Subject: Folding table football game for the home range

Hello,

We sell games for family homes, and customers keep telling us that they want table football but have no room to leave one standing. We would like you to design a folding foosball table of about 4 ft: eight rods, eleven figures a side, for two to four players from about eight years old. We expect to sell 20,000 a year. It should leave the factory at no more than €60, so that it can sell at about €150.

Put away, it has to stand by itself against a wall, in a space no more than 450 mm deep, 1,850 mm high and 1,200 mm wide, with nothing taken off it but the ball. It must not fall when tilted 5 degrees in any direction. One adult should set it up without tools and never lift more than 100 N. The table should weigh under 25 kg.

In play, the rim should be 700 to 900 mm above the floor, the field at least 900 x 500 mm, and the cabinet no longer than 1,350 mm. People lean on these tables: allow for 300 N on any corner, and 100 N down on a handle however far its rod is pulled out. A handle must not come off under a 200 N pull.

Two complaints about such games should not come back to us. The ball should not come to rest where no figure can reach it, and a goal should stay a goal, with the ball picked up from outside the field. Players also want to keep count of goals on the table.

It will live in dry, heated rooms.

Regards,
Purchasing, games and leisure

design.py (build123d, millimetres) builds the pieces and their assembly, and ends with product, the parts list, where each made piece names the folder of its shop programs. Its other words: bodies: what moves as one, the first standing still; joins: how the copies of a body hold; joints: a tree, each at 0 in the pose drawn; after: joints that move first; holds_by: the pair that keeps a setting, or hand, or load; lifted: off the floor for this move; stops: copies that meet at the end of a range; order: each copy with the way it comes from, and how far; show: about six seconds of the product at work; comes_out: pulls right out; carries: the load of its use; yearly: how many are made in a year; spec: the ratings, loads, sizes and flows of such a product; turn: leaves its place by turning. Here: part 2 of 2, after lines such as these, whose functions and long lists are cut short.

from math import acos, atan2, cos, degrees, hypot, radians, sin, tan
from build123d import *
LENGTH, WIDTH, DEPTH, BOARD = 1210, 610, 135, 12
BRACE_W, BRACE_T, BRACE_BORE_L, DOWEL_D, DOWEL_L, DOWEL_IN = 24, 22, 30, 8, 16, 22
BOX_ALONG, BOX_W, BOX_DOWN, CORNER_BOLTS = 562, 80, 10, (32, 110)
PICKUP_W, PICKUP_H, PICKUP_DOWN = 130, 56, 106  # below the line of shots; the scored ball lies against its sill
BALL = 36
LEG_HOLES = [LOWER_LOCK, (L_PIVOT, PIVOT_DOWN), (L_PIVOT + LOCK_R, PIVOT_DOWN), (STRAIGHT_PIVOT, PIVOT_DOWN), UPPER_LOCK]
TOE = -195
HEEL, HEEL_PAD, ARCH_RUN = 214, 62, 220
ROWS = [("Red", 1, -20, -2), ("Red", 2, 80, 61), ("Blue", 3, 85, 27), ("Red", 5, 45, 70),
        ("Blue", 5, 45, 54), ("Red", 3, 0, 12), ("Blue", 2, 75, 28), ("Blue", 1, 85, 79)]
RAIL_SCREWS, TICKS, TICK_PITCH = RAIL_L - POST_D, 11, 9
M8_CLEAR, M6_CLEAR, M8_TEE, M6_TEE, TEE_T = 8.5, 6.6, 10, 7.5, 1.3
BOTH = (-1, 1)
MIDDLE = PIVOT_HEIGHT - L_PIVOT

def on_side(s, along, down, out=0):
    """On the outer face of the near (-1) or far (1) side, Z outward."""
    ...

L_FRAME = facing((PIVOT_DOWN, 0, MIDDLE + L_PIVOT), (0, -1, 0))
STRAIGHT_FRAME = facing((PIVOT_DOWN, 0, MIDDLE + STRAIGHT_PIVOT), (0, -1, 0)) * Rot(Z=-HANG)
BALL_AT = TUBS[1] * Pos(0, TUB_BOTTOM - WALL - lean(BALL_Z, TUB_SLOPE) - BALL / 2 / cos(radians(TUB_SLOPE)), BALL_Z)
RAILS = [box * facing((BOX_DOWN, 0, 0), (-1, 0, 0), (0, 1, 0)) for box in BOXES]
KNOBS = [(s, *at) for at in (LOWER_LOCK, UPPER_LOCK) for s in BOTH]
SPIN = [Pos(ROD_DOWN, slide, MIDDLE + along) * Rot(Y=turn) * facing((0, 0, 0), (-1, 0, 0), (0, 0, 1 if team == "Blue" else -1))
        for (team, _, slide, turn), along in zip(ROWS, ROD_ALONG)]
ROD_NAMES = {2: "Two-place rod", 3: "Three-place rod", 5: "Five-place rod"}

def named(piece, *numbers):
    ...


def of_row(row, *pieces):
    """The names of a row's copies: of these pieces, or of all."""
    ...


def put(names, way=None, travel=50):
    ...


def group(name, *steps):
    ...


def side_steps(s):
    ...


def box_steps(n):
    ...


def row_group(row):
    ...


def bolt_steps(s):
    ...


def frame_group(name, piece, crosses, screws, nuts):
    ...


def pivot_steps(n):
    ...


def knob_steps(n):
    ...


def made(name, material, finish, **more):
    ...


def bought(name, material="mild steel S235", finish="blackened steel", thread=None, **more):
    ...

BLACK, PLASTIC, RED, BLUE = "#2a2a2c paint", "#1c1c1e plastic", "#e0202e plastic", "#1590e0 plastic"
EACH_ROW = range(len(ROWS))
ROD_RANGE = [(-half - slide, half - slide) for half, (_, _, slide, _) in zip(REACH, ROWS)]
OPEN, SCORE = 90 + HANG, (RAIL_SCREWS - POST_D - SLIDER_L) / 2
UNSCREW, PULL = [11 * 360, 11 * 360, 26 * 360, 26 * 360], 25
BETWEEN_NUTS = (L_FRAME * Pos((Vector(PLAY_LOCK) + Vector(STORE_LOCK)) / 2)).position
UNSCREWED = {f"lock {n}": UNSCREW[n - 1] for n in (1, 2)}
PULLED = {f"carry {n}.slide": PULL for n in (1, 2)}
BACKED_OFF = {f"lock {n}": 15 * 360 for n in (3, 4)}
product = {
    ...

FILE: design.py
    "pieces": {
        **{k: v for name in ("Near side", "Far side", "Goal board", "End board", "End top", "L leg", "Straight leg")
           for k, v in made(name, "MDF", BLACK).items()},
        **made("Field", "MDF", "#12a050 paint"), **made("Cross panel", "plywood", BLACK),
        **made("Cleat", "plywood", "plywood"), **made("Brace", "pine", "pine"),
        **{k: v for name in ROD_NAMES.values() for k, v in made(name, "steel C45", "chrome").items()},
        **made("Red player", "ABS", RED, folder="player"), **made("Blue player", "ABS", BLUE, folder="player"),
        **made("Stop sleeve", "ABS", PLASTIC), **made("Bumper", "rubber NR", "black rubber"),
        **made("Handle", "TPE", PLASTIC),  # Shore 90 A, tapped onto a dry rod; a softer grade slips
        **made("End cap", "TPE", PLASTIC),
        **made("Bearing", "acetal (POM)", PLASTIC), **made("Bearing collar", "PP", PLASTIC),
        **made("Serving ring", "PP", PLASTIC), **made("Serving collar", "PP", PLASTIC),
        **made("Catcher", "ABS", PLASTIC), **made("Knob", "PA6-GF30", PLASTIC), **made("Corner ramp", "ABS", "#12a050 plastic"),
        **made("Score rail", "ABS", PLASTIC), **made("Score slider", "ABS", RED, flexible=True),
        "Ball": bought("table football ball 36 mm", "ABS", "white plastic", grams=24),
        "Vane pad": bought("self-adhesive soft foam rubber, 4 x 140 x 53 mm", "rubber NR", "black rubber", grams=4),
        "Rod washer": {"bought": "NYLON M12", "finish": "grey plastic"},
        "Player screw": {"bought": "ISO7045 M3x25"},
        "Player nut": {"bought": "ISO10511 M3"},
        "Knob stud": {"bought": "ISO4017 M8x35"},
        "Washer": bought("flat washer 5/16 x 3/4 in"),
        "Spacer bush": bought("flanged nylon bush for M8, 8.3 x 11 x 8, flange 20 x 1.5", "PA6", "black plastic"),
        "Pivot bolt": {"bought": "ISO7380 M8x45", "finish": "blackened steel"},
        "Pivot nut": {"bought": "ISO7040 M8"},
        "Lock T-nut": bought("T-nut M8 x 11 with a ribbed barrel, for fibreboard", finish="zinc steel", thread=(8, 1.25, TEE_T, -10)),
        "Corner washer": bought("wide washer ISO 7093 M6"),
        "Corner bolt": {"bought": "ISO7380 M6x30", "finish": "blackened steel"},  # bought with a locking patch on the thread
        "Corner T-nut": bought("pronged T-nut DIN 1624 M6 x 9", finish="zinc steel", thread=(6, 1, TEE_T, -8)),
        "Leg screw": {"bought": "TAPPING 4.2x38", "finish": "blackened steel"},
        "Brace screw": {"bought": "ISO7045 M4x40", "finish": "blackened steel"},
        "Cross dowel": bought("slotted cross dowel M4, 8 x 16", finish="zinc steel", thread=(4, 0.7, DOWEL_D / 2, -DOWEL_D / 2)),
        "Ramp screw": {"bought": "TAPPING 2.9x13"},
        **{name: {"bought": "TAPPING 2.9x9.5", "finish": "blackened steel"} for name in ("Catcher screw", "Rail screw")},
    },

    "bodies": {
        "stand": named("L leg", 1, 2) + named("Cross panel", 1, 2) + named("Leg screw", *range(1, 9)) + named("Lock T-nut", 1, 2, 3, 4),
        # The ball is loose: it rolls on the field in play and is taken out before folding
        "cabinet": ["Near side-1", "Far side-1", "Field-1", "Ball-1", *named("Washer", *range(5, 13)), *[
            f"{piece}-{k + 1}" for count, pieces in (
                (2, ("Brace", "Goal board", "End board", "End top", "Catcher", "Vane pad", "Score rail", "Serving ring", "Serving collar")),
                (4, ("Cleat", "Corner ramp", "Pivot bolt", "Pivot nut", "Brace screw", "Cross dowel", "Catcher screw", "Rail screw")),
                (8, ("Corner washer", "Corner bolt", "Corner T-nut", "Ramp screw")), (10, ("Spacer bush",)), (16, ("Bearing", "Bearing collar")))
            for piece in pieces for k in range(count)]],
        "straight legs": named("Straight leg", 1, 2) + ["Cross panel-3"] + named("Leg screw", *range(9, 13)) + named("Lock T-nut", 5, 6),
        **{f"washer {n}": [f"Washer-{n}"] for n in (1, 2)},
        **{f"knob {n}": [f"Knob-{n}", f"Knob stud-{n}"] for n in (1, 2)},
        **{f"knob {n}": [f"Knob-{n}", f"Knob stud-{n}", f"Washer-{n}"] for n in (3, 4)},  # the washer is free on the stud
        **{f"slider {n}": [f"Score slider-{n}"] for n in (1, 2)},
        **{f"row {row + 1}": of_row(row) for row in EACH_ROW},
    },
    "joins": [
        # The rebates and edges that are glued stay bare of paint.
        *[[f"Cleat-{c}", f"{board}-{(c + 1) // 2}", "glue"] for c in (1, 2, 3, 4) for board in ("Goal board", "End board", "End top")],
        *[[f"End top-{n}", f"{board}-{n}", "glue"] for n in (1, 2) for board in ("Goal board", "End board")],
        # T-nuts are hammered in and held by their ribs or prongs; the bolt draws the flange against the board
        *[[f"Corner T-nut-{n}", f"Cleat-{(n + 1) // 2}", "press"] for n in range(1, 9)],
        *[[f"Lock T-nut-{n}", board, "press"] for n, board in enumerate(2 * named("L leg", 1, 2) + named("Straight leg", 1, 2), 1)],
        *[[f"{piece}-{k * count + n + 1}", side, "press"] for k, side in enumerate(("Near side-1", "Far side-1"))
          for piece, count in (("Bearing", len(ROWS)), ("Spacer bush", len(LEG_HOLES))) for n in range(count)],
        *[[f"Bearing collar-{n}", f"Bearing-{n}", "snap"] for n in range(1, 17)],
        *[[f"Serving collar-{n}", f"Serving ring-{n}", "snap"] for n in (1, 2)],
        *[[f"Knob-{n}", f"Knob stud-{n}", "overmould"] for n in (1, 2, 3, 4)],
        *[[name, of_row(row)[0], "press"] for row in EACH_ROW for name in of_row(row, "Bumper", "Handle", "End cap")],
        *[[f"Vane pad-{n}", f"Catcher-{n}", "glue"] for n in (1, 2)],
        ["Ball-1", "Catcher-2", "rests"],
    ],
    "joints": [
        {"name": "unfold", "type": "hinge", "on": "stand", "moves": "cabinet", "at": L_FRAME.position, "axis": [0, 1, 0], "range": [0, 90],
         "after": {**UNSCREWED, **PULLED, **BACKED_OFF, "legs": OPEN}, "holds_by": ["Knob stud-1", "Spacer bush-1"],
         "lifted": True},  # the L legs stay on the floor; only the free end is carried, until the straight legs stand
        # Stored, these legs hang on the brace by their weight; open, the upper knobs clamp them.
        {"name": "legs", "type": "hinge", "on": "cabinet", "moves": "straight legs", "at": STRAIGHT_FRAME.position, "axis": [0, -1, 0],
         "range": [0, OPEN], "after": BACKED_OFF, "holds_by": "hand"},
        # Unscrewed, a lower knob is pulled out with its washer and carried by hand from the storage nut to the playing nut.
        *[{"name": f"carry {n}", "type": "turn-slide", "on": "stand", "moves": f"washer {n}", "at": BETWEEN_NUTS, "axis": [0, s, 0],
           "range": {"slide": [0, PULL], "turn": [0, 180]}, "after": {f"lock {n}": UNSCREW[n - 1], f"carry {n}.slide": PULL}, "comes_out": True}
          for n, s in enumerate(BOTH, 1)],
        # Stored, the upper knobs are parked in their bushes; open, they screw into the straight legs' nuts.
        *[{"name": f"lock {n}", "type": "screw", "on": f"washer {n}" if n < 3 else "cabinet", "moves": f"knob {n}", "at": on_side(*at).position,
           "axis": [0, at[0], 0], "pitch": 1.25, "range": [0, UNSCREW[n - 1]], "comes_out": True} for n, at in enumerate(KNOBS, 1)],
        *[{"name": f"score {n}", "type": "slide", "on": "cabinet", "moves": f"slider {n}", "at": RAILS[n - 1].position, "axis": [0, 1, 0],
           "range": [-SCORE, SCORE], "holds_by": [f"Score slider-{n}", f"Score rail-{n}"]} for n in (1, 2)],
        *[{"name": f"rod {row + 1}", "type": "turn-slide", "on": "cabinet", "moves": f"row {row + 1}", "at": SPIN[row].position,
           "axis": [0, 1, 0], "range": {"slide": ROD_RANGE[row]}, "holds_by": "hand"} for row in EACH_ROW],
    ],
    "stops": [
        # Open, the legs' corners meet the field; stored, the studs fix the position and the goal board only catches an overrun.
        {"joint": "unfold", "at": 0, "between": ["Goal board-1", "L leg-1"]},
        {"joint": "unfold", "at": 90, "between": ["Field-1", "L leg-1"]},
        {"joint": "legs", "at": 0, "between": ["Straight leg-1", "Brace-2"]},
        {"joint": "legs", "at": OPEN, "between": ["Straight leg-1", "Field-1"]},
        *[{"joint": f"score {n}", "at": s * SCORE, "between": [f"Score slider-{n}", f"Score rail-{n}"]} for n in (1, 2) for s in BOTH],
        *[{"joint": f"rod {row + 1}.slide", "at": ROD_RANGE[row][k],
           "between": [of_row(row, "Bumper")[k if ROWS[row][0] == "Blue" else 1 - k], f"Bearing-{row + 1 + 8 * k}"]} for row in EACH_ROW for k in (0, 1)],
    ],
    "order": [
        *box_steps(1), *box_steps(2), group("near side", *side_steps(-1)), *[row_group(row) for row in EACH_ROW],
        frame_group("stand", "L leg", (1, 2), range(1, 9), (1, 2, 3, 4)),
        frame_group("straight legs", "Straight leg", (3,), range(9, 13), (5, 6)),
        group("field", put(["Field-1"]), put(named("Corner ramp", 1, 2, 3, 4), (-1, 0, 0)), put(named("Ramp screw", *range(1, 9)), (1, 0, 0))),
        *side_steps(1), put(["@end box 1"], (0, -1, 0)), put(["@end box 2"], (0, -1, 0)),
        put(["@field"], (0, -1, 0), WIDTH), put(named("Brace", 1, 2), (1, 0, 0)), *bolt_steps(1),
        *[{**put([f"@row {row + 1}"], (0, -1, 0), 450), "turn": {"at": SPIN[row].position, "axis": [0, 1, 0], "angle": 90 - ROWS[row][3]}}
          for row in EACH_ROW],  # players level, to pass over the ramps
        put(["@near side"], (0, -1, 0), 450), *bolt_steps(-1),
        *[put([name], SPIN[row].y_axis.direction * s, 100) for row in EACH_ROW for name, s in zip(of_row(row, "Handle", "End cap"), BOTH)],
        put(["@stand"], (1, 0, 0), 100), *pivot_steps(1), *pivot_steps(2),
        put(["@straight legs"], (1, 0, 0), 100), *pivot_steps(3), *pivot_steps(4),
        *[step for n in (1, 2, 3, 4) for step in knob_steps(n)],
        {"put": ["Ball-1"], "path": [[PICKUP_DOWN - BALL_AT.position.X, 0, BALL / 2], [0, 0, BOX_W]]},
    ],
    "show": [
        {"move": {**UNSCREWED, **BACKED_OFF}, "seconds": 0.5},
        {"move": PULLED, "seconds": 0.2},
        {"move": {"unfold": 90, "legs": OPEN, "carry 1.turn": 180, "carry 2.turn": 180}, "seconds": 2},
        {"move": dict.fromkeys(PULLED, 0), "seconds": 0.2},
        {"move": dict.fromkeys({**UNSCREWED, **BACKED_OFF}, 0), "seconds": 0.5},
        {"move": {f"rod {row + 1}.{k}": v for row in EACH_ROW for k, v in (("slide", ROD_RANGE[row][0]), ("turn", -ROWS[row][3]))}, "seconds": 1},
        {"move": {f"rod {row + 1}.{k}": v for row in EACH_ROW for k, v in (("slide", ROD_RANGE[row][1]), ("turn", 360 - ROWS[row][3]))}, "seconds": 1.4},
        {"move": {"score 1": 3 * TICK_PITCH}, "seconds": 0.4},
    ],
    "carries": [{"on": ["Near side-1", "Far side-1"], "newtons": 300}],
    "spec": {"size": [HEEL - TOE, None, MIDDLE + LENGTH / 2], "grams": 20000,
             "loads": [{"on": "Handle-2", "newtons": 100, "way": [1, 0, 0]}]},  # in play, a hand bears down on a rod
}
